An integrator of car-body assembly lines needs an overhead pneumatic manipulator arm. It takes the weight of pressed car doors, so that one operator can carry them by hand from rack to line all shift. Each unit is fitted to one customer's site. The first site lifts a 14 kg door by an opening in its inner panel. Later sites will bring other parts of up to 80 kg, so the tool must come off the arm with hand tools.

The arm hangs under a rail trolley that offers compressed air and no electricity. If the operator calls a stop, or the air fails, lift and turning must hold. A hanging door must never be let go. Gripping and releasing must keep both hands busy.

This is a middle-priced product. Its maker is a small machine builder with plate, sheet, tube, machining, welding and painting shops. Castings, mouldings, gears and pneumatics come from outside.

| Item | Target or limit |
|---|---|
| Yearly volume | 60 |
| Payload | 80 kg |
| Door | 680 × 1,230 mm; opening 146 wide × 213 high in a 2 mm panel |
| Lift | at least 1,300 mm, at 0.5 m/s |
| Reach from slew axis | at least 1,000 mm at every height, 1,500 mm at the longest |
| Turning | endless at the mounting, at least 270° at the tool |
| Hand force up or down | 50 N at most, with 80 kg |
| Slewing stop from 1 m/s, 80 kg | within 400 mm |
| Mass, unloaded | 130 kg at most |
| Mounting | level face 3.7 m above the floor, eight M12 on Ø170, G1/2 air at the centre; nothing may rise above the face |
| Air | 0.5 to 0.8 MPa, clean and dry, 1,000 l/min |
| Gripper controls | ISO 13851, type IIIA |

# The design

**What the arm must carry**

The payload is 80 kg. I estimate fork, swivel and tool at 33 kg, so 113 kg (1,110 N) hangs at the tip. At about 1.7 m from the slew axis, with the arm's own weight, that puts some 2,000 N m on the mounting. The lowest air pressure sizes the lift. The highest pressure, acting against a caught tool, sizes the pins.

**A rigid lever with a hanging tool**

A rope balancer is cheaper, but a rope cannot stop the door from drifting or turning. I choose a rigid arm. A parallelogram would keep the tool upright, at the cost of a second link 1.6 m long and its bearings. A level pin at the tip lets gravity do that. The price is that the tool can swing in and out, since this pin has no brake.

The lift pivot sits 115 mm out from the slew axis and 324 mm under the mounting face. The tip is 1,589 mm from the pivot. The arm is one welded lever, cranked by 28°.

**One cylinder that follows the load**

The cylinder's rear pin lies 261 mm under the lift pivot. Its rod pushes on lugs 760 mm along the arm. The load's moment falls as the arm drops, and the cylinder's lever falls with it:

| Tip | Moment | Lever | Force |
|---|---|---|---|
| bottom, 50° below level | 1,190 N m | 161 mm | 7.4 kN |
| 30° below level | 1,600 N m | 235 mm | 6.8 kN |
| level | 1,850 N m | 260 mm | 7.1 kN |
| top, 10° above level | 1,820 N m | 253 mm | 7.2 kN |

A 140 mm bore has 15,390 mm², so balance needs about 0.44 to 0.48 MPa over the lift. A 125 mm bore would need 0.60 MPa at the bottom, more than the lowest supply.

The 250 mm stroke swings the arm through 60°. The piston's cushioned ends are the stops. The lug pin lies 106 mm under the tube's axis, which leaves the cylinder's front cap about 2 mm clear of the tube at the bottom.

**Arm sections**

The main tube is 80 × 50 × 3 in S355. In lifting, its worst section is beside the lugs, where 950 N m on 15,300 mm³ gives 62 MPa. The forearm is 50 × 50 × 4. With the forearm level, 1,110 N at 620 mm gives 690 N m at the crank and 72 MPa. Two gussets back that weld. Both stresses are far below the yield of 355 MPa, but the fatigue life of the welds at lugs and crank, lifting all shift, has yet to be worked out before release.

The pivot turns on two taper roller bearings 30205, back to back, whose lines of force meet the pin 52.5 mm apart. The hardest case is a slewing stop with the arm down, when the load hangs 2.5 m below the pivot. The brake's 300 N m then drags it sideways with about 250 N, at 2.7 m from the pivot. That twists the arm with 670 N m and adds 13 kN to each bearing. With half the working load of 8.5 kN it makes 17 kN, half the static rating of about 33 kN. With the tip level it is about 10 kN. Sealed double-row ball bearings 3205 would fit the same bore, but they are rated at about 14 kN, and such a stop could dent their races. A land in the boss takes the thrust of both outer rings. The spacer between the inner rings is faced to suit each boss, so that the arm has no play, and a lip seal closes each end.

**Hub and head**

A 42CrMo4 spindle hangs in two taper roller bearings 32012, back to back. The Ø60 journal with its 19 mm air bore sees 2,000 N m / 21,000 mm³ = 95 MPa. The eight M12 see at most 4 × 2,000 / (8 × 0.17) = 5.9 kN each from that moment. Air enters through a rotary union and runs down the spindle, so slewing has no end.

Two 10 mm cheeks, 80 mm apart, are screwed and pinned to flats on the spindle. They carry arm, cylinder and valve cabinet.

**Stopping without air**

Springs brake and air releases. At the slew, a 1,000 N spring cylinder works a 6:1 lever in a swinging caliper. Two pucks press the fixed disc with 6,000 and 4,200 N at 101 mm radius. At a friction of 0.35 that is 360 N m, and I count on 300 after losses. Pressing the disc directly with 1,000 N would give a sixth of the lower puck's force.

At full reach the inertia is about 340 kg m². From 1 m/s that is 58 J, or 0.33 m of run.

At the swivel, 950 N × 0.35 × 0.075 m gives 25 N m. A peg on the neck disc meets the brake's guide and leaves 318° of turn. The lift holds by a blocking valve that traps the cylinder's air. Venting one line, RUN, sets all three.

**Gripping through the panel**

A fixed hook takes the top rim of the opening, and a guided 32 mm cylinder pushes a jaw onto the bottom rim with 480 N at 0.7 MPa. Hook and jaw are 112 and 100 mm wide in the 146 mm opening, so the door cannot turn on them. Both are milled 6061, anodised. Acetal pads back the door.

A check valve keeps the jaw shut without air. The jaw can open only when a plunger feels that the rim has left the hook's seat, which means that the door stands on something or is gone. Button and trigger are 270 mm apart, edge to edge, beyond one hand's span. They feed a bought type IIIA block.

The shaft's crank and stub put the held panel 20 mm from the swivel axis. A plate on the face of a straight shaft would put it 48 mm away.

**Air lines**

The lift line is 12 mm tube. At 0.5 m/s with the arm level, the piston moves at 82 mm/s and takes 76 l/min of compressed air, about 420 l/min free. The fill throttle is set there.

Four 4 mm tubes run inside the arm to the swivel, where five O-rings part four grooves. A rupture valve sits on the cylinder's port, ahead of any hose.

**Making sixty a year**

No casting or moulding tool pays at this volume. Plates are laser cut, tubes sawn, spindles and bosses turned, and the frames welded. Pivot holes are bored or reamed after welding, so distortion does not reach them. The cabinet is folded 1.5 mm aluminium, to save weight on the trolley. Bearings, cylinders, valves, fittings and grips are bought.

**Assembly and service**

The hub is built first, then the head slides onto the spindle from below. Arm and cylinder are pinned in, and the tested cabinet is screwed on. The swivel hangs from one pin with an R-clip. The tool comes off at four M10 and a tommy screw, once its eight air tubes are unplugged and their conduit is freed. A jack screw levels the gripper before its screws are tightened. A button on the blocking valve lets the arm down for service.

**Check against the brief**

- Payload 80 kg: missed at the lowest supply. The load is balanced from 7,400 / 15,390 = 0.48 MPa upward by calculation, but at 0.5 MPa only about 0.02 MPa is left, or 300 N at the piston, and friction can take that.
- Lift: met, 1,500 mm. Speed 0.5 m/s: missed at the lowest supply, where I expect a slower rise near the bottom; to be tested at higher pressure. This and the thin margin above call for a 160 mm bore, which balances at 7,400 / 20,100 = 0.37 MPa. Its wider body and higher top force mean new lugs, pins and valve settings, and the arm's room under the mounting face must be checked again.
- Reach: met, 1,134 mm at the bottom and 1,704 mm at the longest.
- Turning: met, endless and 318°.
- Hand force: missed. With one pressure setting the cylinder is up to 300 N off balance, which 30° below level takes 300 × 235 / 1,376 = 51 N at the tip before any friction. A cam on the arm must trim the pressure with height; its curve, its valve and their place have to be worked out, and the result tested.
- Slewing stop: not shown. The run is 0.33 m by calculation once the pucks bite, which leaves 0.07 s at 1 m/s for the brake to vent through its long 4 mm line. That delay must be worked out, and probably calls for a quick exhaust valve at the slew brake, which isn't in the model yet; then to be tested.
- Mass: estimated at 100 to 115 kg as modelled; to be weighed. The wider lift cylinder and the oil cylinder named below come on top, and must be added up against the limit.
- Mounting: bolts and air inlet met; room under the face not shown. As drawn, the arm stays about 8 mm under the face, and the gripper's foot 156 mm above the floor. But each extra millimetre of stroke lifts the tip by 6 mm, so the cylinder's stroke tolerance must be agreed with its maker, or the top stop set lower. Swung right up, the cabinet's door would pass the face by about 30 mm. Two steel strips on its hinges therefore land on the cabinet's top and end its swing at level, 0.3 m under the face.
- Air: pressure as under payload; the lift's 420 l/min is within the supply.
- Door opening: met; with the jaw drawn in, hook and jaw are 192 mm high and 112 mm wide.
- Hold without air, and the release logic: to be tested, since the lift rests on trapped air.
- Tool change with hand tools: met.
- ISO 13851: block and spacing suit type IIIA; to be tested as installed.
- Price class: not costed.

Weak spots remain. If 80 kg is suddenly lost, the valves lessen the arm's jump but do not prevent it. I estimate 0.4 m at 1.5 m/s, and more speed at some heights, so heavy-load units need a trial before release. They also need an oil cylinder beside the lift cylinder, with a valve that shuts just above the working speed; its size, place, mass and drag have to be worked out. At the top of the lift the right grip is 2.46 m above the floor, out of comfortable reach. This stays open: the buyer must say how high the doors have to go, and the handles may have to sit lower on the tool. The 2 mm between cylinder and tube needs checking on every weldment.

The model that follows doesn't have the wider lift cylinder, the pressure cam or the oil cylinder yet. All three must be in before any unit takes heavy loads.

design.py (build123d, millimetres) builds the pieces and their assembly, and ends with product, the parts list, where each made piece names the folder of its shop programs. Part 1 of 5:

FILE: design.py
"""Overhead pneumatic balancing manipulator with a gripper for a car door.

A head slews under a flanged hub. It carries the valve cabinet and one cranked arm, which an air cylinder balances.
The tool hangs plumb from a pin at the arm's tip and turns on a swivel that passes four air lines.
"""
import math

from build123d import *


UP, DOWN = (Align.CENTER, Align.CENTER, Align.MIN), (Align.CENTER, Align.CENTER, Align.MAX)
CUT = Mode.SUBTRACT


def sin(degrees):
    return math.sin(math.radians(degrees))


def cos(degrees):
    return math.cos(math.radians(degrees))


def tan(degrees):
    return math.tan(math.radians(degrees))


def opposite(a, b, c):
    """A triangle's angle opposite its side c."""
    return math.degrees(math.acos((a * a + b * b - c * c) / (2 * a * b)))


def ring_of(diameter, count, first=0):
    """Points on a pitch circle."""
    return [(diameter / 2 * cos(first + 360 * k / count), diameter / 2 * sin(first + 360 * k / count)) for k in range(count)]


def square_of(pitch_x, pitch_y, x=0, y=0):
    return [(x + a * pitch_x / 2, y + b * pitch_y / 2) for a in (-1, 1) for b in (-1, 1)]


# ---------------------------------------------------------------- threads
G18, G38, G12 = 9.73, 16.66, 20.96  # ISO 228 pipe threads G1/8, G3/8, G1/2
PITCH = {3: 0.5, 4: 0.7, 5: 0.8, 6: 1, 8: 1.25, 10: 1.5, 12: 1.75, G18: 0.907, G38: 1.337, G12: 1.814}
CORE = {3: 2.5, 4: 3.3, 5: 4.2, 6: 5, 8: 6.8, 10: 8.5, 12: 10.2, G18: 8.8, G38: 15.25, G12: 19.1}
CLEAR = {3: 3.4, 4: 4.5, 5: 5.5, 6: 6.6, 8: 9, 10: 11, 12: 13.5}
SUNK = 2.24  # ISO 10642 head over thread diameter
CLINCH_HOLE = 6.4  # self-clinching nut M5
CENTRE_DEPTH = 4  # the 60 degree centre hole of a turned piece
DOWEL_SEAT, DOWEL_DRILL, REAM_SHORT = 7.98, 7.8, 0.5  # the undersize reamer that holds an 8 m6 dowel in aluminium, its drill, and how much deeper that goes
WAIST_R = 3  # the inside corners of a turned waist
EDGE_BREAK = 0.3  # the chamfer on the cut edges of pieces that are too large to tumble
TAPER_PRESS, BALL_PRESS = 0.04, 0.01  # interference of pressed rings: P7 and n6 for the taper rollers, K7 and k5 for the ball bearings

# ---------------------------------------------------------------- hub: z = 0 is the overhead mounting face
HUB_FLANGE_D, HUB_FLANGE_T, HUB_BOLT_CIRCLE = 200, 22, 170  # eight M12
HUB_STEP_D, HUB_STEP_Z, HUB_D = 138, -75, 124
HUB_FOOT_D, HUB_FOOT_Z, HUB_FOOT_T = 160, -188, 8
HUB_SPIGOT_D, HUB_SPIGOT_H = 112, 4  # centres the brake disc
COVER_D, COVER_T, COVER_SEAT, COVER_CIRCLE = 124, 5, 5.5, 110
MAIN_BORE, MAIN_OD, MAIN_T, MAIN_CUP = 60, 95, 23, 17.5  # taper roller bearing 32012
MAIN_UPPER_Z, MAIN_LOWER_Z, HUB_WAIST_BORE = -92, -145, 86  # the cups' shoulders
SEAL_D, SEAL_OD, SEAL_W, SEAL_Z, SEAL_PRESS = 80, 100, 10, -171, 0.25  # lip seal
DISC_D, DISC_T, DISC_CIRCLE = 235, 6, 134  # the pucks' track is masked, and stays bare steel
UNION_D, UNION_NECK, UNION_FLATS, UNION_KEY = 42, 30, 27, 10
SPINDLE_TOP, SPINDLE_END, SPINDLE_D, SPINDLE_COLLAR_Z = -44, -408, 90, -195
MAIN_NUT = (60, 2, 80, 11, 1.5, 8)  # KM12 and MB12: thread, pitch, outside, height, washer, keyway
KEYWAY_DEPTH, THREAD_RELIEF = 2.5, 5
PORT_DEPTH = 14

# ---------------------------------------------------------------- head: (x, z) from the hub's origin
CHEEK_T, CHEEK_GAP, CHEEK_TOP, CHEEK_REAR = 10, 80, -199, 60
CHEEK_SCREW_Z = (-215, -302, -389)
CHEEK_SCREW_DEPTH, SPINDLE_LAND, SPINDLE_WAIST_D = 18, 36, 62  # the spindle is waisted between its screws
SPINDLE_FLATS, SPINDLE_LEAD = CHEEK_GAP - 0.1, 7  # the welded head slides on over the lead-in
CHEEK_DOWELS = [(15, z) for z in CHEEK_SCREW_Z[::2]]  # spring pins in drilled holes back the screws against the arm's moment
CHEEK_DOWEL_D, CHEEK_DOWEL_L, CHEEK_DOWEL_WALL, CHEEK_DOWEL_HOLE = 8, 20, 1.5, 13
PIVOT, CYLINDER_PIVOT = (-115, -324), (-95, -585)
SHELF_Z, SHELF_T, SHELF_END, SHELF_W, CHEEK_NOSE = -293, 8, 150, 108, 126
SHELF_GUSSET = (22, 44, 4)  # foot, height and toe
CHEEK_OUTLINE = [(-150, -268, 10), (-65, CHEEK_TOP, 10), (CHEEK_REAR, CHEEK_TOP, 6), (CHEEK_REAR, SHELF_Z, 0), (CHEEK_NOSE, SHELF_Z, 0), (CHEEK_NOSE, SHELF_Z - 8, 0),
                 (CHEEK_REAR, -332, 6), (CHEEK_REAR, -352, 20), (-68, -624, 24), (-121, -624, 24)]  # x, z, corner radius
PIN_D, PIN_PLAY, PIN_THREAD, PIN_CHAMFER, LEAD_IN = 25, 0.04, 20, 1, 0.5
PIN_L = CHEEK_GAP + 2 * CHEEK_T - 2  # the washers never land on the pin, with plate from 9.5 to 10.9 thick
PIN_WASHER = (10.5, 32, 5)  # bore, outside, and a thickness that bridges the pin's hole

# Spring-applied brake cylinders with the ISO 21287 faces of the 63 and 40 mm bores:
# side, length, screw pitch, screw, rod, rod's stand-out, rod's thread, port from the rod end, stroke
SLEW_BRAKE = dict(side=75.5, length=60, pitch=56.5, screw=8, rod=16, out=4, thread=0, port_at=8.2, stroke=8)
TOOL_BRAKE = dict(side=54.5, length=55, pitch=38, screw=6, rod=12, out=4, thread=6, port_at=8.2, stroke=5)

# ---------------------------------------------------------------- slew brake: the caliper is drawn in (y, z), its lever along itself from the pucks' axis
# The cylinder lifts the tail of a lever, whose hump presses one puck under the disc. The caliper swings on a shoulder screw, and draws the other puck down on top.
CALIPER_X, LEVER_SKEW, SLEW_BRAKE_GAP, DISC_MIDDLE = 85, 25, 0.5, HUB_FOOT_Z - DISC_T / 2
SLEW_PUCK, SLEW_PUCK_Y, SLEW_PUCK_PLAY = (32, 14), 54.5, 0.2  # diameter and length
PUCK_SHIM = (22, SLEW_PUCK[0], 1)  # behind the upper puck, picked to set the gap and to take up wear
CALIPER_W, CALIPER_Y, CALIPER_Z, CALIPER_CLEAR = 49.6, (32, 138), (-230, -160), HUB_FOOT_D / 2 + 2
CALIPER_OUTLINE = [(CALIPER_Y[0], -215), (47, CALIPER_Z[0]), (85, CALIPER_Z[0]), (CALIPER_Y[1], -207), (CALIPER_Y[1], -175), (110, CALIPER_Z[1]), (CALIPER_Y[0], CALIPER_Z[1])]
THROAT_W, THROAT_END, LEVER_SLOT_W, LEVER_SLOT_END, LEVER_SLOT_ROOF = 16, 96, 12, 22, -204  # the ends are the centres of their radii
CALIPER_PIVOT, SHOULDER_SCREW = (122, DISC_MIDDLE), (16, 50, 12, 18, 24, 11)  # ISO 7379: shoulder, thread and head, each with its length
CALIPER_LUG_OUTLINE = [(CHEEK_GAP / 2 + CHEEK_T, -205, 0), (109, -205, 5), (109, -177, 8), (136, -177, 10), (136, -215, 10), (CHEEK_GAP / 2 + CHEEK_T, -275, 0)]
LEVER_T, LEVER_ARM, LEVER_EYE_R, LEVER_HUMP_R, LEVER_TAIL_R = 10, 12, 9, 30, 7
LEVER_PIN, LEVER_PIN_D, LEVER_PIN_L, LEVER_HOLE = (LEVER_ARM, -220.5), 8, 40, 8.2  # the hole has room for the quench
LEVER_NECK = [(-52, -219), (-15, -223)]  # its lower edge clears the cylinder
LEVER_ROOT_R = 5  # where the neck meets the heel
SLEW_ROD_END, SLEW_PUCK_Z = SHELF_Z + SHELF_T + SLEW_BRAKE["length"] + SLEW_BRAKE["out"], HUB_FOOT_Z - DISC_T - SLEW_BRAKE_GAP - SLEW_PUCK[1]
LEVER_HUMP, LEVER_TAIL = (0, SLEW_PUCK_Z - LEVER_HUMP_R), (-SLEW_PUCK_Y / cos(LEVER_SKEW), SLEW_ROD_END + LEVER_TAIL_R)  # the centres of their radii
SLEW_BRAKE_X, LEVER_FRAME = CALIPER_X + SLEW_PUCK_Y * tan(LEVER_SKEW), Pos(0, SLEW_PUCK_Y, 0) * Rot(0, 0, LEVER_SKEW)
PUCK_POCKET_Z = HUB_FOOT_Z + SLEW_PUCK[1] + PUCK_SHIM[2]

# ---------------------------------------------------------------- arm: z runs along each tube toward the tip, x is up
ARM_W, MAIN_H, FORE_H = 50, 80, 50
MAIN_WALL, FORE_WALL = 3, 4
MAIN_L, MAIN_TAIL, MAIN_SLOPE = 1015, 40, 36
FORE_L, FORE_NOSE, FORE_SLOPE = 620, 28, 8
CRANK = MAIN_SLOPE - FORE_SLOPE
MAIN_MITRE = math.degrees(math.atan((MAIN_H * cos(CRANK) - FORE_H) / (MAIN_H * sin(CRANK))))
FORE_MITRE = MAIN_MITRE + CRANK
GUSSET_LEG, GUSSET_TOE, GUSSET_T = 60, 4, 8  # a pair in the crank's upper corner
BOSS_D, BOSS_L, BOSS_PLAY, BOSS_EDGE, BOSS_LAND = 62, 78, 0.2, 0.8, 45  # the land's ends are the pivot bearings' shoulders
PIVOT_OD, PIVOT_W, PIVOT_CONE, PIVOT_CUP = 52, 16.25, 15, 13  # taper roller bearing 30205, which also bears the slew brake's moment
PIVOT_BACK = 30  # from the arm's middle to the back of each inner ring
PIVOT_SEAL_W, PIVOT_SEAL_SINK = 7, 1  # lip seal 32 x 52, which runs on the outer spacer
SPACER_D, INNER_SPACER_D, STACK_PLAY = 32, 30, 0.2
INNER_COLLAR_D, INNER_COLLAR_L = BOSS_LAND - 0.6, 12  # the collar centres the inner spacer in the boss until the pin is in
SLEEVE_D, SLEEVE_BORE, SLEEVE_L = 30, PIN_D + 0.1, CHEEK_GAP - STACK_PLAY  # keeps the cheeks off the cylinder's bushes
LUG_ALONG, LUG_T, LUG_W, LUG_R, LUG_TOP = 760, 8, 92, 30, 25
LUG_DROP = 106  # deep enough for the cylinder's front cap to clear the tube at the bottom of the lift
TIP_PIN_D, TIP_BOSS_D, TIP_BOSS_L = 20, 32, 56
TIP_BUSH, EYE_BUSH, BUSH_PRESS = (TIP_PIN_D, 23, 21.5, 30), (SLEEVE_D, 34, 26, 42), 0.045  # ISO 3547: bore, outside, length, flange
HOSE_HOLE, MAIN_HOLE_AT, FORE_HOLE_AT = 22, 190, -130  # in the far wall
CLIP_WIRE, CLIP_HOLE, SHIM_T, PIN_HEAD = 4, 4.5, 1, 5
DOWEL_D, DOWEL_L, DOWEL_HOLE, DOWEL_OUT, PIN_HEAD_RIM = 4, 10, 5.5, 5.5, 10  # a dowel in each pin's head keeps the turning in the bearing

# ---------------------------------------------------------------- lift cylinder: z runs from the rear pin along the rod
CYL_SIDE, CYL_BORE, CYL_STROKE, CYL_ROD = 152, 140, 250, 32
CYL_REAR, CYL_BARREL, CYL_FRONT, CYL_NOSE, CYL_NOSE_D = 60, (128, 314), 376, 430, 60
CYL_EYE_W, CYL_EYE_R, CYL_TIE, CYL_POCKET, CYL_RIB = 75, 26, 124, 7, 6
CYL_FLOOR, PISTON_T, CYL_OUT = 76, 25, 90  # CYL_OUT: how far the piston is out as drawn
CYL_TOP = CYL_FLOOR + CYL_STROKE + PISTON_T
CYL_SPIGOT, CYL_CUSHION = 146, 8  # the barrel runs on inside both caps, so the piston crosses no joint
CYL_PORT_X, CYL_PORTS, CYL_PORT_DEPTH = 43, (CYL_FLOOR, CYL_TOP), 10  # on the far side
CYL_DUMP_PORT, CYL_DUMP_SLOT = (-CYL_PORT_X, CYL_SIDE / 2, CYL_FLOOR), 16  # the rear cap's second port
EYE_REACH, EYE_BALL, EYE_BALL_W, ROD_THREAD, ROD_NUT_H = 94, 42.9, 31, 24, 12  # ISO 12240-4 rod end M24 x 2

# ---------------------------------------------------------------- cabinet: x is its depth, z its height, from the edge next to the cylinder
CABINET_AT, CABINET_TILT = (-46, -708), 20
CAB_W, CAB_H, CAB_D, CAB_LIP, SHEET, SHEET_R = 560, 410, 200, 28, 1.5, 1.5
CAB_DOOR_D, CAB_DOOR_GAP = 15, 1
GASKET_W, GASKET_H, GASKET_WALL, GASKET_INSET = 10, 16.5, 1, 9  # hollow, squeezed by 2, outside the latch cams' sweep
HINGE_Y, HINGE_AT, HINGE_W, HINGE_LEAF, HINGE_PITCH = 180, (CAB_D + 1, CAB_H + 7), 60, 5, 36
HINGE_BACK, HINGE_DOWN = 30, 41  # the leaves' screws from the axis
DOOR_STOP_W, DOOR_STOP_T = 50, 3
LATCH_Y, LATCH_Z, PANEL_THREAD, PANEL_HOLE = 126, 64, 22, 22.5
CAM_HUB, CAM_L, CAM_W, CAM_T, CAM_RAMP = 40, 44, 22, 6, (9, 3)  # the ramps draw the door in against its seal
BRACKET_T, BRACKET_R, BRACKET_LEG, BRACKET_FOOT, BRACKET_Z = 5, 6, 86, 65, (160, 340)
BRACKET_BOLT_Y, BRACKET_BOLT_Z, BRACKET_PITCH, BRACKET_THREADS = 94, (180, 320), 130, (12, 10)
STANDOFF_L, PANEL_T, PANEL_W, PANEL_H = 20, 2, 496, 340
STANDOFFS = square_of(476, 316, 0, CAB_H / 2)
GROMMET_HOLE, MAIN_PORT_Z = 25, 46
SUPPLY_HOLE, LIFT_HOLE, RETURN_HOLE, PILOT_HOLE = (0, 299), (185, 150), (185, 288), (185, 226)
SUPPLY_PANEL_HOLE = (0, 307)
DRAIN_X, DRAIN_HOLE = 180, 14
# the units on the valve panel: places (y, z) and half the pitch of their two screws
FILTER_AT, SHUTOFF_AT, TANK_AT, RELAY_AT, LOWERING_AT = (115, 324), (160, 70), (-80, 70), (-50, 150), (65, 150)
CHANGEOVER_AT, FILL_AT, SHUTTLE_AT, THRESHOLD_AT = (-155, 212), (-165, RELAY_AT[1]), (40, 250), (160, 115)
REGULATORS_AT = [(-195, 300), (-115, 300)]
FILTER_FEET, RELAY_FEET, TANK_FEET, SPOOL_FEET, REGULATOR_FEET, THROTTLE_FEET, INLINE_FEET = (20, 0), (25, 0), (85, 0), (22, 0), (0, 22), (0, 22), (0, 17)
PANEL_UNITS = [(FILTER_AT, FILTER_FEET), (RELAY_AT, RELAY_FEET), (TANK_AT, TANK_FEET), (RETURN_HOLE, THROTTLE_FEET), *[(at, REGULATOR_FEET) for at in REGULATORS_AT],
               *[(at, SPOOL_FEET) for at in (CHANGEOVER_AT, SHUTTLE_AT, THRESHOLD_AT)], *[(at, INLINE_FEET) for at in (SHUTOFF_AT, FILL_AT, LOWERING_AT)]]
PANEL_SCREWS = [(y + s * dy, z + s * dz) for (y, z), (dy, dz) in PANEL_UNITS for s in (-1, 1)]
PILOT_STUB, MAIN_STUB = 12, 18  # push-in ports
RELAY_PILOT, INLINE_PILOT = (0, 0, 76), (0, -18, 62)
TANK_PILOTS, REGULATOR_PILOTS = [(x, 0, 90) for x in (-75, -30)], [(-13, -27, 40), (13, -27, 40)]
CHANGEOVER_PILOTS = [(x, 0, 30) for x in (-30, -10, 10, 30)]
SHUTTLE_PILOTS, THRESHOLD_PILOTS = [(x, 0, 30) for x in (-24, -12, 0, 12, 24)], [(x, 0, 30) for x in (-18, 18)]
FILTER_W, FILTER_H, FILTER_DRAIN, RELAY_W, INLINE_W, TANK_L, CHECK_L = 60, 70, 122, 70, 44, 240, 52

# ---------------------------------------------------------------- fork and swivel: z = 0 is the tip pin
EAR_W, EAR_T, EAR_GAP, EAR_DROP, EAR_TOP = 56, 10, 60, 68, 28
FORK_D, FORK_T, FORK_CIRCLE = 156, 8, 128
FORK_NOTCH_X, FORK_NOTCH_W = 44, 54  # clears the raised forearm
TIP_SWING, TIP_BUFFER_AT, TIP_BUFFER_D, TIP_BUFFER_H, TIP_BUFFER_STUD = 45, 102, 25, 8, 10  # the tool's swing toward the head ends on a buffer in the notch
SWIVEL_TOP = -EAR_DROP - FORK_T
SWIVEL_FLANGE_T, SWIVEL_D, SWIVEL_END, SWIVEL_FLAT, SWIVEL_EDGE = 30, 90, -248, 44.2, 4
SWIVEL_PORTS, SWIVEL_PORT_DEPTH, SWIVEL_DRILLING = (-125, -150, -175, -200), 8, 4
UPPER_BEARING, LOWER_BEARING = (35, 72, 17), (40, 80, 18)  # angular contact 7207 and 7208
UPPER_SEAT_Z, LOWER_SEAT_Z = -107, -228  # the housing's shoulders
AIR_LAND, AIR_PLAY, AIR_GROOVE_D, AIR_GROOVE_W, AIR_RAMP = 38, 0.2, 34, 5, 4.5  # the spindle's ground land and its ramped air grooves
ORING_Z, ORING_CORD, ORING_GROOVE, ORING_SQUEEZE = (-114, -137.5, -162.5, -187.5, -212.5), 2.5, 3.3, 0.1  # the rings lie in the housing and cross no port
CHANNEL_CIRCLE, CHANNEL_THREAD, SWIVEL_SPINDLE_TOP = 20, 10, -79
SWIVEL_NUT = (35, 1.5, 52, 8, 1.25, 6)  # KM7 and MB7
COLLAR_D, COLLAR_T, REGISTER_D, REGISTER_H = 96, 12, 40, 3
NECK_TOP = SWIVEL_END - 2 - COLLAR_T
NECK_DISC_D, NECK_DISC_T, NECK_SIDE, NECK_WALL, NECK_L = 170, 8, 50, 4, 150
NECK_HOLE, NECK_HOLE_Z = 32, -311  # clears the box's grommet, and lets a finger in from behind
TOOL_FLANGE_D, TOOL_FLANGE_T, TOOL_CIRCLE, TOOL_SPIGOT_D, TOOL_SPIGOT_L = 104, 10, 75, 33, 85
TOOL_FACE = NECK_TOP - NECK_DISC_T - NECK_L - TOOL_FLANGE_T
TOOL_BRAKE_Y, TOOL_BRAKE_GAP, TOOL_PUCK = 75, 1, (20, 20)
TOOL_BRAKE_TOP = NECK_TOP + TOOL_BRAKE_GAP + TOOL_PUCK[1] + TOOL_BRAKE["out"] + TOOL_BRAKE["length"]
PUCK_HOLE, PUCK_COUNTERBORE, PUCK_FLOOR, PUCK_PLAY = CLEAR[6], 11.5, 6, 0.1
# the puck slides in a guide that takes the drag off the rod: side, flange, boss, height, bore, screw pitch, screw
TOOL_GUIDE = dict(side=55, flange=6, boss=32, height=22, bore=TOOL_PUCK[0] + PUCK_PLAY, pitch=TOOL_BRAKE["pitch"], screw=5)
CARRIER_T, CARRIER_R, CARRIER_W, CARRIER_TOP, CARRIER_TIP, CARRIER_THREAD = 6, 6, 56, -115, 104, 12
CARRIER_SEAT = square_of(18, 36, 0, -144)  # (x, z): two screws hold the carrier on, and two dowels take the stop's blows
CARRIER_BOLTS, CARRIER_DOWELS = CARRIER_SEAT[1:3], CARRIER_SEAT[::3]
CARRIER_DOWEL_D, CARRIER_DOWEL_L, CARRIER_DOWEL_HOLE = 8, 20, 15.5  # drilled and reamed through carrier and housing while they are screwed together
BRAKE_FLAT, BRAKE_FLAT_END = 41, TOOL_BRAKE_TOP - 2  # the carrier's seat on the housing
PEG_R, PEG_D, PEG_L, PEG_TAIL, PEG_HOLE = 72, 10, 12, 4, 10.3  # the swivel's stop, welded into the neck disc
BUFFER_D, BUFFER_BORE = 22, 9.5
TOOL_TURN = -15

# ---------------------------------------------------------------- selector box: z runs from its back toward the operator
BOX_SIDE, BOX_D, BOX_LID_T, BOX_Z, BOX_SCREW_PITCH = 140, 91.5, 2, -345, 118
BOX_FIXINGS = square_of(20, 112)
CLAMP_VALVE, PERMIT_GATE, LOAD_GATE = ((-42, -4), 6), ((42, -23), 5), ((42, 29), 3)  # the valves on its floor: place and number of ports
LOGIC_W, LOGIC_H, PORT_PITCH = 18, 20, 10
SELECTOR_Y, SELECTOR_TURN = 9, 47
GLAND_AT, GLAND_THREAD, GLAND_HOLE, CONDUIT_D = (-34, 56), 25, 25.5, 20

# ---------------------------------------------------------------- shaft and handles
SHAFT_FLANGE_D, SHAFT_FLANGE_T = 102, 10
SHAFT_SIDE, SHAFT_WALL, UPPER_L, LOWER_L, SHAFT_CRANK = 40, 3, 210, 830, 10
SHAFT_TOP = TOOL_FACE - SHAFT_FLANGE_T
FOOT_Y, FOOT_Z = -LOWER_L * sin(SHAFT_CRANK), SHAFT_TOP - UPPER_L - LOWER_L * cos(SHAFT_CRANK)
TOMMY_Z, TOMMY_HOLE = -495, 11
CLIPS_AT, CLIP_H, CLIP_FLOOR = (112, 234, 376), 20, 5
CONDUIT_END, TIES_AT, BUNDLE_D = 390, (408, 446), 13.5
LOOP_CLIP_AT = (8, 640)  # on the shaft's front
SIDE_PLATE_T, SIDE_PLATE_FRONT, SIDE_PLATE_Z = 8, -214, (-1232, -1128)
VALVE_Y, VALVE_Z, VALVE_SCREW_PITCH, LEVER_PIVOT, LEVER_SWING = -196, (-1150, -1185), 18, (-12, -22), 10
BAR_D, BAR_WALL, GRIP_D, GRIP_L, GRIP_END, GRIP_BORE = 22, 2.5, 42, 150, 5, 21.3
RIGHT_BAR_AT, RIGHT_BAR_D, RIGHT_BAR_WALL, RIGHT_GRIP_AT, LEFT_BAR_AT, LEFT_BAR_L = (-150, -1200), 33.7, 3.2, 35, 218, 152
RIGHT_BAR_L, GRIP_SCREW_AT, TRIGGER_AT = 85, 60, 120  # the second clamp button lies behind the right grip, 270 from the left one
RISER_SIDE, RISER_WALL, RISER_R, REACH_L, RISER_L, RISER_LEAN, CAP_T = 30, 3, 4.5, 92, 242, 13, 3
RISER_CLIP_AT, BUTTON_AT, BUTTON_SCREW_PITCH = 78, 205, 28
DISTRIBUTOR_AT, TWO_HAND_AT, SHAFT_UNIT, SHAFT_UNIT_PITCH = 525, 625, (62, 28, 24), 48  # behind the lower shaft

# ---------------------------------------------------------------- gripper: (x, z) from the tip pin, y toward the door
PLATE_Y, PLATE_T = -40, 8
PLATE_BACK = PLATE_Y + PLATE_T
STEM_X, FOOT_X, FOOT_TOP, FOOT_NOTCH, FOOT_BOTTOM = (10, 90), (-178, 204), -1860, -1920, -2000
EARS_X = (-87, 110)
PLATE_OUTLINE = [(4, -1292, 4), (20, -1292, 2), (20, -1310, 4), (31, -1310, 4), (31, -1292, 2), (64, -1292, 4), (64, -1375, 8), (117, -1422, 12), (117, -1462, 20), (STEM_X[1], -1540, 20), (STEM_X[1], FOOT_NOTCH, 4),
                 (EARS_X[1], FOOT_NOTCH, 4), (EARS_X[1], FOOT_TOP, 10), (FOOT_X[1], FOOT_TOP, 10), (FOOT_X[1], FOOT_BOTTOM, 3), (FOOT_X[0], FOOT_BOTTOM, 3),
                 (FOOT_X[0], FOOT_TOP, 10), (EARS_X[0], FOOT_TOP, 10), (EARS_X[0], FOOT_NOTCH, 4), (STEM_X[0], FOOT_NOTCH, 4), (STEM_X[0], -1554, 8),
                 (-56, -1526, 25), (-86, -1422, 12), (4, -1372, 8)]
MOUNT_X, MOUNT_Z, MOUNT_T, MOUNT_HOLE = (-48, 80), (-1512, -1424), 8, 10
MOUNT_SCREWS, MOUNT_WASHER = square_of(80, 64, 4, -1468), (8.4, 21, 4)
STUB_L = PLATE_Y - MOUNT_T - FOOT_Y
JACK_X, JACK_Y, JACK_W, JACK_T, JACK_LUG_Z, JACK_PAD_Z = 66, -62, 24, 8, -1416, -1462
JACK_LUG_L = 34
OVAL_AT, OVAL_W, OVAL_H, OVAL_END_R, OVAL_T = (32, -1462), 205, 290, 85, 12
OVAL_SCREWS = [(-56, -1436), (100, -1436), (48, -1591)]
FOOT_PAD_T, FOOT_PAD_RIM, FOOT_PAD_DIP, FOOT_BOLTS = 20, 3, 20, [(-54, -1958), (80, -1958)]
EAR_SCREWS = [((a + b) / 2, -1938) for a, b in zip(FOOT_X, EARS_X)]
SMALL_HOLES, SMALL_HOLE_D = [(50, -1720), (OVAL_AT[0], -1338), *[(x, z + 16) for x, z in FOOT_BOLTS]], 5
DOOR_Y, DOOR_SKIN = PLATE_BACK + OVAL_T, 2  # the face of the door's inner panel
# hook and jaw are nearly as wide as the door's opening, so that the door can't turn on them
HOOK_W, HOOK_STEM, HOOK_WING, HOOK_Z, HOOK_DEPTH, HOOK_SCREW_Z, HOOK_THREAD = 112, 36, 20, (-1414, -1360), 50, (-1374, -1402), 16
NOSE_WALL, NOSE_CORNER = 4, 7  # the hook's nose covers the clamp cylinder's fittings
LIP_H, LIP_T, LIP_LEAD, LIP_ANGLE, DOOR_PLAY, JAW_PLAY = 12, 10, 6, 30, 1, 0.6
CLAMP_W, CLAMP_T, CLAMP_L, CLAMP_STROKE, CLAMP_OUT = 112, 48, 88, 50, 45  # a guided cylinder of 32 mm bore
CLAMP_ROD, CLAMP_GUIDE_PITCH, YOKE_D, YOKE_T, YOKE_GAP, CLAMP_SINK = 16, 78, 22, 10, 2, 10
CLAMP_Y = PLATE_BACK + CLAMP_T / 2
JAW_W, JAW_T, JAW_DEPTH, JAW_SCREW_PITCH, JAW_SCREW_Y, JAW_SINK, JAW_FLOOR = 100, 14, 35, 50, -4, 11, 7
JAW_TOP = HOOK_Z[0] - CLAMP_L - YOKE_GAP - YOKE_T - CLAMP_OUT
CLAMP_HOSE_AT, SENSOR_HOSE_AT, CLAMP_HOSE_HOLE = (-10, -1398), (-34, -1408), 14
SIDE_WINDOW = (-45, (-1508, -1397), 8)  # edge, ends and corner of the pad's window for the jaw sensor and its tubes
SENSOR_AT, SENSOR_NOSE, SENSOR_NOSE_L, SENSOR_CLEAR = (17, HOOK_Z[1] + 1), 12, 12, 13  # the part sensor feels the door's rim on the hook's seat

# ---------------------------------------------------------------- the car door that it holds
DOOR_RIM = [(-310, -760, 5), (-120, -750, 5), (-120, -1170, 10), (210, -1155, 5), (220, -1175, 0), (320, -1175, 50), (352, -1245, 100), (360, -1535, 500), (335, -1745, 200),
            (300, -1830, 200), (280, -1968, 20), (-280, -1978, 12), (-285, -1915, 0), (-320, -1905, 5)]
DOOR_OUTER = [(-285, -800, 20), (-140, -795, 20), (-140, -1215, 30), (310, -1215, 50), (335, -1535, 400), (260, -1940, 40), (-290, -1900, 30)]
DOOR_STEPS = [  # outline, y of its foot and of its face
    ([(-282, -775, 25), (-140, -770, 25), (-142, -1205, 45), (292, -1182, 25), (292, -1725, 150), (255, -1952, 30), (-292, -1945, 30)], 20, -2),
    ([(-272, -1215, 25), (-115, -1232, 200), (245, -1208, 20), (240, -1750, 110), (170, -1845, 40), (205, -1935, 18), (-275, -1925, 25)], -2, PLATE_BACK + FOOT_PAD_T),
    ([(-222, -1285, 40), (-115, -1252, 100), (175, -1230, 20), (160, -1630, 80), (-100, -1765, 120), (-205, -1838, 12)], PLATE_BACK + FOOT_PAD_T, DOOR_Y)]
DOOR_POCKETS = [([(-200, -1560, 10), (-85, -1560, 10), (-62, -1712, 8), (-192, -1735, 8)], 15), ([(-232, -788, 20), (-178, -788, 20), (-175, -872, 8), (-232, -860, 15)], 14),
                ([(-197, -1422, 0), (-197, -1379, 8), (-162, -1379, 8), (-162, -1422, 0), (-173, -1422, 0), (-173, -1397, 5), (-186, -1397, 5), (-186, -1422, 0)], 15),
                ([(-134, -1850, 5), (-100, -1785, 120), (10, -1725, 0), (222, -1606, 3), (222, -1630, 3), (10, -1750, 0), (-82, -1803, 80), (-101, -1850, 5)], -7),
                ([(128, -1676, 0), (131, -1676, 0), (163, -1746, 0), (177, -1800, 0), (174, -1800, 0), (160, -1746, 0)], -11)]
DOOR_HOLES = [(-210, -900, 28), (-210, -1140, 28), (-180, -1252, 18), (-245, -945, 12), (-180, -1070, 9), (-255, -1100, 9), (-245, -810, 12), (-245, -865, 12), (-160, -835, 10),
              (-235, -1755, 18), (-245, -1800, 18), (-135, -1755, 12), (-75, -1860, 12), (-250, -1465, 10), (110, -1340, 9), (145, -1370, 9), (-150, -1205, 10), (-245, -1195, 9),
              (120, -1208, 9), (160, -1205, 9), (225, -1225, 9), (-140, -1614, 18), (112, -1315, 9), (137, -1307, 12), (-54, -1619, 7), (4, -1815, 9), (120, -1576, 7), (117, -1265, 36)]
DOOR_DIMPLES = [(-205, -1000, 66), (-100, -1280, 44), (-70, -1335, 38), (-250, -1355, 36), (-155, -1515, 38), (-20, -1645, 38), (112, -1605, 32), (-250, -1670, 36)]
DOOR_BEADS, DOOR_RIM_T, DOOR_BULGE = [(-222, -1172), (-176, -1180)], 4, 70
DOOR_BOSSES = [(-140, -1614, 33, 32, 7), (126, -1312, 64, 38, -24), *[(314, z, 38, 8, 17) for z in (-1334, -1524, -1655)]]  # x, z, length, width, y of the top
DOOR_SPOTS = [*[(-302, z) for z in range(-815, -1890, -24)], *[(-130, z) for z in range(-904, -1140, -46)], *[(x, -1178) for x in range(-104, 190, 24)]]  # spot welds
DOOR_OPENING_W, DOOR_OPENING_R = 146, 15

# ---------------------------------------------------------------- frames
HANG_HEIGHT = -PIVOT[1] + MAIN_L * sin(MAIN_SLOPE) + FORE_L * sin(FORE_SLOPE) - FOOT_BOTTOM  # heights count from the gripper's foot
HUB = Pos(0, 0, HANG_HEIGHT)
MAIN = HUB * Pos(PIVOT[0], 0, PIVOT[1]) * Rot(0, -90 - MAIN_SLOPE, 0)
FORE = MAIN * Pos(0, 0, MAIN_L) * Rot(0, CRANK, 0) * Pos(0, 0, FORE_L)
LUG = MAIN * Pos(-LUG_DROP, 0, LUG_ALONG)
REAR = HUB * Pos(CYLINDER_PIVOT[0], 0, CYLINDER_PIVOT[1])
CYL_SPAN = (LUG.position - REAR.position).length
CYL = Location(Plane(REAR.position, x_dir=Vector(0, 1, 0).cross(LUG.position - REAR.position), z_dir=LUG.position - REAR.position))
CAB = HUB * Pos(CABINET_AT[0], 0, CABINET_AT[1]) * Rot(0, CABINET_TILT, 0)
CAB_DOOR = CAB * Pos(HINGE_AT[0], 0, HINGE_AT[1]) * Rot(0, -CABINET_TILT, 0) * Pos(-HINGE_AT[0], 0, -HINGE_AT[1])
FORK = Pos(FORE.position)
TOOL = FORK * Rot(0, 0, TOOL_TURN)
X, Y, Z = Vector(1, 0, 0), Vector(0, 1, 0), Vector(0, 0, 1)


def seat(frame, at, out=Z, x=None):
    """A place in a frame, with its z axis along out."""
    return frame * Location(Plane(tuple(at), x_dir=x, z_dir=out))


def spot(frame, *at):
    return (frame * Pos(*at)).position


def way(frame, direction):
    return spot(frame, *direction) - frame.position


PANEL = seat(CAB, (SHEET + STANDOFF_L + PANEL_T, 0, 0), X, Y)
CAB_DOOR_X = CAB_D + CAB_DOOR_GAP + CAB_DOOR_D
BOX = seat(TOOL, (0, -NECK_SIDE / 2, BOX_Z), -Y, X)
UPPER = seat(TOOL, (0, 0, SHAFT_TOP), -Z, -Y)
LOWER = UPPER * Pos(0, 0, UPPER_L) * Rot(0, SHAFT_CRANK, 0)
STUB = LOWER * Pos(0, 0, LOWER_L) * Rot(0, -90 - SHAFT_CRANK, 0)
REACH = seat(TOOL, (-SHAFT_SIDE / 2, FOOT_Y, FOOT_Z), -X, Z)
RISER = REACH * Pos(0, 0, REACH_L) * Rot(0, 90 - RISER_LEAN, 0)
LEFT_BAR = RISER * Pos(-RISER_SIDE / 2, 0, LEFT_BAR_AT) * Rot(0, RISER_LEAN - 90, 0)
RIGHT_BAR = seat(TOOL, (SHAFT_SIDE / 2 + SIDE_PLATE_T, *RIGHT_BAR_AT), X, Z)
# the bracket's upper screw is the cheek's lowest
BRACKET_SCREW = (CAB.inverse() * HUB * Pos(0, 0, CHEEK_SCREW_Z[-1])).position
BRACKET_SCREWS = [(BRACKET_SCREW.X, BRACKET_SCREW.Z - k * BRACKET_PITCH) for k in (0, 1)]
CHEEK_TAP = (BRACKET_PITCH * -sin(CABINET_TILT), CHEEK_SCREW_Z[-1] - BRACKET_PITCH * cos(CABINET_TILT))


# ================================================================ features
def rounded(corners):
    """A sketch through (x, y, radius) corners."""
    with BuildSketch() as sketch:
        Polygon(*[c[:2] for c in corners], align=None)
        for x, y, radius in corners:
            if radius:
                fillet(sketch.vertices().sort_by_distance((x, y, 0))[0], radius)
    return sketch.sketch


def broken(steps):
    """The line through (diameter, z) or (diameter, z, chamfer) corners, with the chamfers cut."""
    line = []
    for k, (d, z, *edge) in enumerate(steps):
        for other in ((k - 1, k + 1) if edge else ()):
            d1, z1 = steps[other][:2]
            f = edge[0] / math.hypot((d1 - d) / 2, z1 - z)
            line.append((d + f * (d1 - d), z + f * (z1 - z)))
        if not edge:
            line.append((d, z))
    return line


def centre_hole(z):
    return [(2 * CENTRE_DEPTH * tan(30), z), (0, z - CENTRE_DEPTH)]


def half_section(steps):
    """The section of a turned piece, to be revolved about z."""
    with BuildSketch(Plane.XZ) as sketch:
        Polygon(*[(d / 2, z) for d, z in broken(steps)], align=None)
    return sketch.sketch


def rings(builder, d):
    """The circular edges of one diameter."""
    return builder.edges().filter_by(GeomType.CIRCLE).filter_by(lambda edge: abs(2 * edge.radius - d) < 0.01)


def tapped(d, depth):
    """A blind tapped hole at the present locations; the drill goes three pitches deeper."""
    Cylinder(d / 2, depth, align=DOWN, mode=CUT)
    Cylinder(CORE[d] / 2, depth + 3 * PITCH[d], align=DOWN, mode=CUT)


def countersunk(d, depth):
    """A clearance hole for an ISO 10642 screw at the present locations."""
    Cylinder(CLEAR[d] / 2, depth, align=DOWN, mode=CUT)
    Cone(CLEAR[d] / 2, SUNK * d / 2, (SUNK * d - CLEAR[d]) / 2, align=DOWN, mode=CUT)


def pin_hole(d, depth):
    """A reamed hole with its lead-in at the present locations."""
    Cylinder(d / 2, depth, align=DOWN, mode=CUT)
    Cone(d / 2, d / 2 + LEAD_IN, LEAD_IN, align=DOWN, mode=CUT)


def facing(points, out, x=None):
    return Locations(*[Plane(p, x_dir=x, z_dir=out) for p in points])


def sawn(w, h, wall, r, start, end, first=0, last=0):
    """A length of rectangular tube along z, or of round tube if h is None; first and last are the mitres."""
    with BuildPart() as tube:
        with BuildSketch(Plane.XY.offset(start - w)):
            if h:
                RectangleRounded(w, h, r)
                RectangleRounded(w - 2 * wall, h - 2 * wall, r - wall, mode=CUT)
            else:
                Circle(w / 2)
                Circle(w / 2 - wall, mode=CUT)
        extrude(amount=end - start + 2 * w)
        split(bisect_by=Plane((0, 0, start), z_dir=(-sin(first), 0, cos(first))), keep=Keep.TOP)
        split(bisect_by=Plane((0, 0, end), z_dir=(-sin(last), 0, cos(last))), keep=Keep.BOTTOM)
    return tube.part


def folded(corners, t, r):
    """The section of a folded sheet. corners runs along its outside, turning left at each bend."""
    points = [Vector(*c) for c in corners]
    normals = [Z.cross(b - a).normalized() * t for a, b in zip(points, points[1:])]
    inside = [points[0] + normals[0], *[p + a + b for p, a, b in zip(points[1:], normals, normals[1:])], points[-1] + normals[-1]]
    bent = [0, *[1] * (len(points) - 2), 0]
    return rounded([(p.X, p.Y, k * (r + t)) for p, k in zip(points, bent)] + [(p.X, p.Y, k * r) for p, k in zip(inside, bent)][::-1])


def tray(w, h, depth):
    """A sheet tray that stands on z = 0, with four folded walls and open corners."""
    bend = SHEET + SHEET_R
    with BuildPart() as pan:
        for plane, across, along in ((Plane.XZ, w, h), (Plane.YZ, h, w)):
            section = folded([(-across / 2, depth), (-across / 2, 0), (across / 2, 0), (across / 2, depth)], SHEET, SHEET_R)
            extrude(plane * section, amount=along / 2 - bend, both=True)
    return pan.part


# ================================================================ hub and head
HUB_END, CUP_SEAT, CONE_SEAT = HUB_FOOT_Z - HUB_SPIGOT_H, MAIN_OD - TAPER_PRESS, MAIN_BORE + TAPER_PRESS
HUB_OUTSIDE = [(HUB_FLANGE_D, 0, 1.5), (HUB_FLANGE_D, -HUB_FLANGE_T, 1.5), (HUB_STEP_D, -HUB_FLANGE_T), (HUB_STEP_D, HUB_STEP_Z), (HUB_D, HUB_STEP_Z - (HUB_STEP_D - HUB_D) / 2),
               (HUB_D, HUB_FOOT_Z + HUB_FOOT_T + (HUB_FOOT_D - HUB_D) / 2), (HUB_FOOT_D, HUB_FOOT_Z + HUB_FOOT_T), (HUB_FOOT_D, HUB_FOOT_Z, 1), (HUB_SPIGOT_D, HUB_FOOT_Z), (HUB_SPIGOT_D, HUB_END, 1)]
HUB_LOWER_BORE = [(SEAL_OD, HUB_END, 1), (SEAL_OD, SEAL_Z), (CUP_SEAT, SEAL_Z, 0.5), (CUP_SEAT, MAIN_LOWER_Z), (HUB_WAIST_BORE, MAIN_LOWER_Z)]
HUB_UPPER_BORE = [(HUB_WAIST_BORE, MAIN_UPPER_Z), (CUP_SEAT, MAIN_UPPER_Z), (CUP_SEAT, MAIN_UPPER_Z + MAIN_T), (MAIN_OD + 2, MAIN_UPPER_Z + MAIN_T + 3), (MAIN_OD + 2, -COVER_SEAT, 0.5),
                  (COVER_D + 0.5, -COVER_SEAT), (COVER_D + 0.5, 0, 0.5)]
HUB_BOLTS, COVER_SCREWS, DISC_SCREWS = ring_of(HUB_BOLT_CIRCLE, 8, 22.5), ring_of(COVER_CIRCLE, 3, 90), ring_of(DISC_CIRCLE, 6)
SCREW_DEPTH = 12  # M5 and M6 in the hub


def make_hub_housing():
    with BuildPart() as housing:
        revolve(half_section([(HUB_BOLT_CIRCLE, 0), *HUB_OUTSIDE, *HUB_LOWER_BORE, *HUB_UPPER_BORE, (HUB_STEP_D, 0)]), Axis.Z)
        fillet([*rings(housing, HUB_D), rings(housing, HUB_STEP_D).sort_by_distance((0, 0, -HUB_FLANGE_T))[0]], WAIST_R)
        with Locations(*HUB_BOLTS):
            Cylinder(CLEAR[12] / 2, HUB_FLANGE_T, align=DOWN, mode=CUT)
        with facing([(x, y, -COVER_SEAT) for x, y in COVER_SCREWS], Z):
            tapped(5, SCREW_DEPTH)
        with facing([(x, y, HUB_FOOT_Z) for x, y in DISC_SCREWS], -Z):
            tapped(6, SCREW_DEPTH)
    return housing.part


def make_hub_cover():
    with BuildPart() as cover:
        Cylinder(COVER_D / 2, COVER_T, align=UP)
        with BuildSketch():  # the window's flats keep the union's stator from turning
            Circle(UNION_NECK / 2 + 0.3)
            Rectangle(UNION_FLATS + 0.6, COVER_D, mode=Mode.INTERSECT)
        extrude(amount=COVER_T, mode=CUT)
        with facing([(x, y, COVER_T) for x, y in COVER_SCREWS], Z):
            countersunk(5, COVER_T)
    return cover.part


def make_slew_brake_disc():
    with BuildPart() as disc:
        Cylinder(DISC_D / 2, DISC_T, align=UP)
        Hole(HUB_SPIGOT_D / 2 + 0.25)
        with facing([(x, y, DISC_T) for x, y in DISC_SCREWS], Z):
            countersunk(6, DISC_T)
    return disc.part


def nut_thread(nut, top, end):
    """The steps of a spindle's threaded end, with its relief."""
    d, pitch = nut[:2]
    return [(d, top, pitch), (d, end), (d - 1.5 * pitch, end), (d - 1.5 * pitch, end - THREAD_RELIEF), (d, end - THREAD_RELIEF)]


def keyway(nut, top, end):
    """The slot for a tab washer's inner tab, on the +y side."""
    with BuildSketch(Plane.XZ.offset(-nut[0] / 2 - KEYWAY_DEPTH)) as slot:
        with Locations((0, top)):
            SlotCenterToCenter(2 * (top - end), nut[5], rotation=90)
    return slot.sketch


MAIN_NUT_Z, MAIN_CONE_Z = MAIN_UPPER_Z + MAIN_T, MAIN_LOWER_Z - MAIN_T
MAIN_THREAD_END = MAIN_NUT_Z - 2
SPINDLE_SHOULDER_D, WAIST_RAMP = 72, (SPINDLE_D - SPINDLE_WAIST_D) / 2
SPINDLE_WAISTS = [step for a, b in zip(CHEEK_SCREW_Z, CHEEK_SCREW_Z[1:]) for top, foot in [(a - SPINDLE_LAND / 2, b + SPINDLE_LAND / 2)]
                  for step in ((SPINDLE_D, top), (SPINDLE_WAIST_D, top - WAIST_RAMP), (SPINDLE_WAIST_D, foot + WAIST_RAMP), (SPINDLE_D, foot))]
SPINDLE_STEPS = [(MAIN_BORE, MAIN_LOWER_Z + 2), (CONE_SEAT, MAIN_LOWER_Z), (CONE_SEAT, MAIN_CONE_Z), (SPINDLE_SHOULDER_D, MAIN_CONE_Z), (SPINDLE_SHOULDER_D, SEAL_Z + 1.5), (SEAL_D - 3, SEAL_Z + 1.5), (SEAL_D, SEAL_Z - 1.5), (SEAL_D, SPINDLE_COLLAR_Z),
                 (SPINDLE_D, SPINDLE_COLLAR_Z, 1), *SPINDLE_WAISTS, (SPINDLE_D, SPINDLE_END, SPINDLE_LEAD)]


def make_main_spindle():
    with BuildPart() as spindle:
        revolve(half_section([(CORE[G12], SPINDLE_TOP), *nut_thread(MAIN_NUT, SPINDLE_TOP, MAIN_THREAD_END), *SPINDLE_STEPS, (CORE[G12], SPINDLE_END)]), Axis.Z)
        fillet(rings(spindle, SPINDLE_WAIST_D), WAIST_R)
        with Locations(Plane((0, 0, SPINDLE_TOP)), Plane((0, 0, SPINDLE_END), z_dir=-Z)):  # the air passage's two ports
            Cylinder(G12 / 2, PORT_DEPTH, align=DOWN, mode=CUT)
        extrude(keyway(MAIN_NUT, SPINDLE_TOP, MAIN_THREAD_END), amount=2 * KEYWAY_DEPTH, mode=CUT)
        for side in (-1, 1):  # flats for the cheeks
            with Locations((0, side * (SPINDLE_FLATS / 2 + CHEEK_T), CHEEK_TOP)):
                Box(SPINDLE_D, 2 * CHEEK_T, -SPINDLE_END, align=DOWN, mode=CUT)
            with facing([(0, side * SPINDLE_FLATS / 2, z) for z in CHEEK_SCREW_Z], side * Y):
                tapped(12, CHEEK_SCREW_DEPTH)
            with facing([(x, side * SPINDLE_FLATS / 2, z) for x, z in CHEEK_DOWELS], side * Y):
                Cylinder(CHEEK_DOWEL_D / 2, CHEEK_DOWEL_HOLE, align=DOWN, mode=CUT)
    return spindle.part


def make_cheek():
    with BuildPart() as cheek:
        extrude(rounded(CHEEK_OUTLINE), amount=CHEEK_T, dir=Z)
        with Locations((*PIVOT, CHEEK_T), (*CYLINDER_PIVOT, CHEEK_T)):
            pin_hole(PIN_D, CHEEK_T)
        with Locations(*[(0, z) for z in CHEEK_SCREW_Z]):
            Hole(CLEAR[12] / 2)
        with Locations(*CHEEK_DOWELS):
            Hole(CHEEK_DOWEL_D / 2)
        with Locations(CHEEK_TAP):
            Hole(10 / 2)
    return cheek.part


SHELF_SCREWS = square_of(SLEW_BRAKE["pitch"], SLEW_BRAKE["pitch"], SLEW_BRAKE_X)


def make_brake_shelf():
    """It lies on the cheeks' noses."""
    half = [(CHEEK_REAR, SHELF_W / 2, 3), (SHELF_END, SHELF_W / 2, 5)]
    with BuildPart() as shelf:
        extrude(rounded(half + [(x, -y, r) for x, y, r in half[::-1]]), amount=SHELF_T, dir=Z)
        with Locations(*SHELF_SCREWS):
            Hole(CLEAR[8] / 2)
    return shelf.part


def make_shelf_gusset():
    foot, height, toe = SHELF_GUSSET
    with BuildPart() as gusset:
        extrude(rounded([(0, 0, 0), (foot, 0, 0), (foot, toe, 0), (toe, height, 0), (0, height, 0)]), amount=CHEEK_T, dir=Z)
    return gusset.part


def make_caliper_lug():
    """Drawn in (y, z); it stands on the far cheek."""
    with BuildPart() as lug:
        extrude(rounded(CALIPER_LUG_OUTLINE), amount=CHEEK_T, dir=Z)
        with Locations(CALIPER_PIVOT):
            Hole(SHOULDER_SCREW[2] / 2)
    return lug.part


CALIPER_RADIAL = Vector(CALIPER_X, SLEW_PUCK_Y).normalized()
CALIPER_CORNER = CALIPER_RADIAL * CALIPER_CLEAR - X * CALIPER_X  # a point of the face that clears the hub's foot and the cheek

def make_caliper():
    """x = 0 is its middle plane; y and z are the hub's."""
    with BuildPart() as caliper:
        with BuildSketch(Plane.YZ):
            Polygon(*CALIPER_OUTLINE, align=None)
            with Locations((0, DISC_MIDDLE)):
                SlotCenterToCenter(2 * THROAT_END, THROAT_W, mode=CUT)
            with Locations(CALIPER_PIVOT):
                Circle(SHOULDER_SCREW[0] / 2, mode=CUT)
        extrude(amount=CALIPER_W / 2, both=True)
        split(bisect_by=Plane(CALIPER_CORNER, z_dir=CALIPER_RADIAL), keep=Keep.TOP)
        with Locations((0, SLEW_PUCK_Y, PUCK_POCKET_Z)):  # one bore guides the lower puck and seats the upper
            Cylinder((SLEW_PUCK[0] + SLEW_PUCK_PLAY) / 2, PUCK_POCKET_Z - CALIPER_Z[0], align=DOWN, mode=CUT)
        with BuildSketch(LEVER_FRAME * Pos(0, 0, LEVER_SLOT_ROOF)):
            SlotCenterPoint((0, -CALIPER_W), (0, LEVER_SLOT_END), LEVER_SLOT_W)
        extrude(amount=CALIPER_Z[0] - LEVER_SLOT_ROOF, mode=CUT)
        with Locations(seat(LEVER_FRAME, (0, *LEVER_PIN), X)):
            Cylinder(DOWEL_SEAT / 2, 2 * CALIPER_W, mode=CUT)
    return caliper.part


def make_caliper_lever():
    """The tail lies on the cylinder's rod, the hump under the puck."""
    pin, tail, hump = Vector(LEVER_PIN), Vector(LEVER_TAIL), Vector(LEVER_HUMP)
    rise = math.sqrt(LEVER_HUMP_R ** 2 - LEVER_ARM ** 2)
    shoulders = [hump + Vector(side * LEVER_ARM, rise) for side in (-1, 1)]
    heel = pin - Y * LEVER_EYE_R
    with BuildPart() as lever:
        with BuildSketch() as outline:
            with BuildLine():
                Polyline(shoulders[0], tail + Y * (LEVER_TAIL_R / 2), tail, *LEVER_NECK, heel - X * 2 * LEVER_ARM, heel)
                ThreePointArc(heel, pin + X * LEVER_EYE_R, shoulders[1])
                RadiusArc(shoulders[0], shoulders[1], LEVER_HUMP_R)
            make_face()
            fillet(outline.vertices().sort_by_distance(LEVER_NECK[1])[0], LEVER_ROOT_R)
            with Locations(tail):
                Circle(LEVER_TAIL_R)
            with Locations(pin):
                Circle(LEVER_HOLE / 2, mode=CUT)
        extrude(amount=LEVER_T)
    return lever.part


def make_pin_washer():
    bore, outside, t = PIN_WASHER
    with BuildPart() as ring:
        Cylinder(outside / 2, t, align=UP)
        chamfer(ring.edges().group_by(Axis.Z)[-1], PIN_CHAMFER)
        Hole(bore / 2)
    return ring.part


def make_cylinder_sleeve():
    """The end screws clamp it between the cheeks, and the cylinder's bushes run on it."""
    with BuildPart() as tube:
        Cylinder((SLEEVE_D - PIN_PLAY) / 2, SLEEVE_L, align=UP)
        chamfer(tube.edges().filter_by(GeomType.CIRCLE), LEAD_IN)
        Hole(SLEEVE_BORE / 2)
    return tube.part


def make_pivot_pin():
    with BuildPart() as pin:
        Cylinder((PIN_D - PIN_PLAY) / 2, PIN_L, align=UP)
        chamfer(pin.edges().filter_by(GeomType.CIRCLE), PIN_CHAMFER)
        with Locations(Plane((0, 0, PIN_L)), Plane((0, 0, 0), z_dir=-Z)):
            tapped(10, PIN_THREAD)
    return pin.part


SPACER_BORE = PIN_D + 0.3
# the pin's end screws draw the cheeks onto the stack of spacers and inner rings
OUTER_SPACER_L = (CHEEK_GAP - STACK_PLAY) / 2 - PIVOT_BACK
INNER_SPACER_L, EYE_SPACER_L = 2 * (PIVOT_BACK - PIVOT_CONE), (ARM_W - EYE_BALL_W) / 2 - 0.4


def spacer(d, length, collar_l=0):
    with BuildPart() as ring:
        Cylinder(d / 2, length, align=UP)
        if collar_l:
            with Locations((0, 0, length / 2)):
                Cylinder(INNER_COLLAR_D / 2, collar_l)
        Hole(SPACER_BORE / 2)
    return ring.part


def make_outer_spacer():
    """The pivot's seal runs on it."""
    with BuildPart() as ring:
        add(spacer(SPACER_D, OUTER_SPACER_L))
        chamfer(rings(ring, SPACER_D), LEAD_IN)
    return ring.part


def make_inner_spacer():
    """It is faced to suit each boss, and so sets the bearings' play."""
    return spacer(INNER_SPACER_D, INNER_SPACER_L, INNER_COLLAR_L)


def make_eye_spacer():
    return spacer(SPACER_D, EYE_SPACER_L)


# ================================================================ arm
MAIN_TUBE, FORE_TUBE = (MAIN_H, ARM_W, MAIN_WALL, 2 * MAIN_WALL), (FORE_H, ARM_W, FORE_WALL, 2 * FORE_WALL)


def make_main_tube():
    with BuildPart() as tube:
        add(sawn(*MAIN_TUBE, -MAIN_TAIL, MAIN_L, 0, MAIN_MITRE))
        with facing([(0, 0, 0)], Y):
            Hole((BOSS_D + BOSS_PLAY) / 2)
        with facing([(0, ARM_W / 2, MAIN_HOLE_AT)], Y):
            Cylinder(HOSE_HOLE / 2, 2 * MAIN_WALL, align=DOWN, mode=CUT)
    return tube.part


def make_forearm():
    with BuildPart() as tube:
        add(sawn(*FORE_TUBE, -FORE_L, FORE_NOSE, FORE_MITRE, 0))
        with facing([(0, 0, 0)], Y):
            Hole((TIP_BOSS_D + BOSS_PLAY) / 2)
        with facing([(0, ARM_W / 2, FORE_HOLE_AT)], Y):
            Cylinder(HOSE_HOLE / 2, 2 * FORE_WALL, align=DOWN, mode=CUT)
    return tube.part


def make_crank_gusset():
    """Its corner is the origin, and its legs lie on the two tubes."""
    x, y = GUSSET_LEG * cos(CRANK / 2), GUSSET_LEG * sin(CRANK / 2)
    with BuildPart() as gusset:
        extrude(rounded([(0, 0, 0), (x, y, 0), (x - GUSSET_TOE, y + GUSSET_TOE, 0), (GUSSET_TOE - x, y + GUSSET_TOE, 0), (-x, y, 0)]), amount=GUSSET_T, dir=Z)
    return gusset.part


PIVOT_SEAT, PIVOT_SHOULDER = PIVOT_OD - TAPER_PRESS, PIVOT_BACK - PIVOT_W  # the shoulders are counted from the arm's middle


def sleeve(d, bore, length):
    with BuildPart() as boss:
        Cylinder(d / 2, length, align=UP)
        Hole(bore / 2)
        chamfer(boss.edges().filter_by(GeomType.CIRCLE), BOSS_EDGE)
    return boss.part


def make_pivot_boss():
    """Bored from both ends, up to the land between the bearings."""
    low, high = BOSS_L / 2 - PIVOT_SHOULDER, BOSS_L / 2 + PIVOT_SHOULDER
    return turned([(BOSS_LAND, low), (PIVOT_SEAT, low), (PIVOT_SEAT, 0, BOSS_EDGE), (BOSS_D, 0, BOSS_EDGE), (BOSS_D, BOSS_L, BOSS_EDGE), (PIVOT_SEAT, BOSS_L, BOSS_EDGE),
                   (PIVOT_SEAT, high), (BOSS_LAND, high)])


def make_tip_boss():
    return sleeve(TIP_BOSS_D, TIP_BUSH[1], TIP_BOSS_L)


def make_lug():
    with BuildPart() as lug:
        with BuildSketch():
            with BuildLine():
                top, knee, lean = LUG_DROP + LUG_TOP, LUG_DROP - MAIN_H / 2, 14
                side = Polyline((LUG_R * cos(lean), -LUG_R * sin(lean)), (LUG_W / 2, knee), (LUG_W / 2, top), (-LUG_W / 2, top), (-LUG_W / 2, knee), (-LUG_R * cos(lean), -LUG_R * sin(lean)))
                ThreePointArc(side @ 1, (0, -LUG_R), side @ 0)
            make_face()
        extrude(amount=LUG_T)
        with Locations((0, 0, LUG_T)):
            pin_hole(PIN_D, LUG_T)
        with Locations((0, PIN_D / 2 + DOWEL_OUT, LUG_T)):
            Hole(DOWEL_D / 2, DOWEL_HOLE)
    return lug.part


LUG_GRIP, TIP_GRIP = ARM_W + 2 * LUG_T, EAR_GAP + 2 * EAR_T
CLIP_SEAT, PIN_NOSE = SHIM_T + CLIP_HOLE / 2 + 0.25, 9  # the cross hole past the grip, and the pin past the hole; the shim is picked to suit the weldment


def pin_steps(d, grip):
    end, head = grip + CLIP_SEAT + PIN_NOSE, d + 2 * PIN_HEAD_RIM
    return [(0, -PIN_HEAD), (head, -PIN_HEAD, 1), (head, 0), (d - PIN_PLAY, 0), (d - PIN_PLAY, end, 2), *centre_hole(end)]


def headed_pin(d, grip, side):
    with BuildPart() as pin:
        revolve(half_section(pin_steps(d, grip)), Axis.Z)
        with facing([(0, 0, grip + CLIP_SEAT)], X):
            Hole(CLIP_HOLE / 2)
        with Locations((side * (d / 2 + DOWEL_OUT), 0)):
            Cylinder(CLIP_HOLE / 2, PIN_HEAD, align=DOWN, mode=CUT)
    return pin.part


def make_lug_pin():
    return headed_pin(PIN_D, LUG_GRIP, 1)


def make_tip_pin():
    return headed_pin(TIP_PIN_D, TIP_GRIP, -1)


# ================================================================ cabinet
BRACKET_BOLTS = [(side * BRACKET_BOLT_Y, z) for side in (-1, 1) for z in BRACKET_BOLT_Z]
HINGE_SCREW_Y = [side * HINGE_Y + k * HINGE_PITCH / 2 for side in (-1, 1) for k in (-1, 1)]
BACK_HOLES = [*[(*at, GROMMET_HOLE) for at in (SUPPLY_HOLE, LIFT_HOLE, RETURN_HOLE, PILOT_HOLE)], *[(*at, CLEAR[8]) for at in BRACKET_BOLTS], *[(*at, CLEAR[5]) for at in STANDOFFS]]


def make_cabinet_shell():
    """Back, top and bottom with their lips; x across, y up, z into the cabinet."""
    with BuildPart() as shell:
        section = folded([(CAB_LIP, CAB_D), (0, CAB_D), (0, 0), (CAB_H, 0), (CAB_H, CAB_D), (CAB_H - CAB_LIP, CAB_D)], SHEET, SHEET_R)
        extrude(Plane.YZ * section, amount=CAB_W / 2 - SHEET, both=True)
        for x, y, d in BACK_HOLES:
            with Locations((x, y)):
                Cylinder(d / 2, SHEET, align=UP, mode=CUT)
        with facing([(x, CAB_H, HINGE_AT[0] - HINGE_BACK) for x in HINGE_SCREW_Y], Y):
            Cylinder(CLINCH_HOLE / 2, SHEET, align=DOWN, mode=CUT)
        with facing([(FILTER_AT[0], 0, DRAIN_X)], -Y):
            Cylinder(DRAIN_HOLE / 2, SHEET, align=DOWN, mode=CUT)
    return shell.part
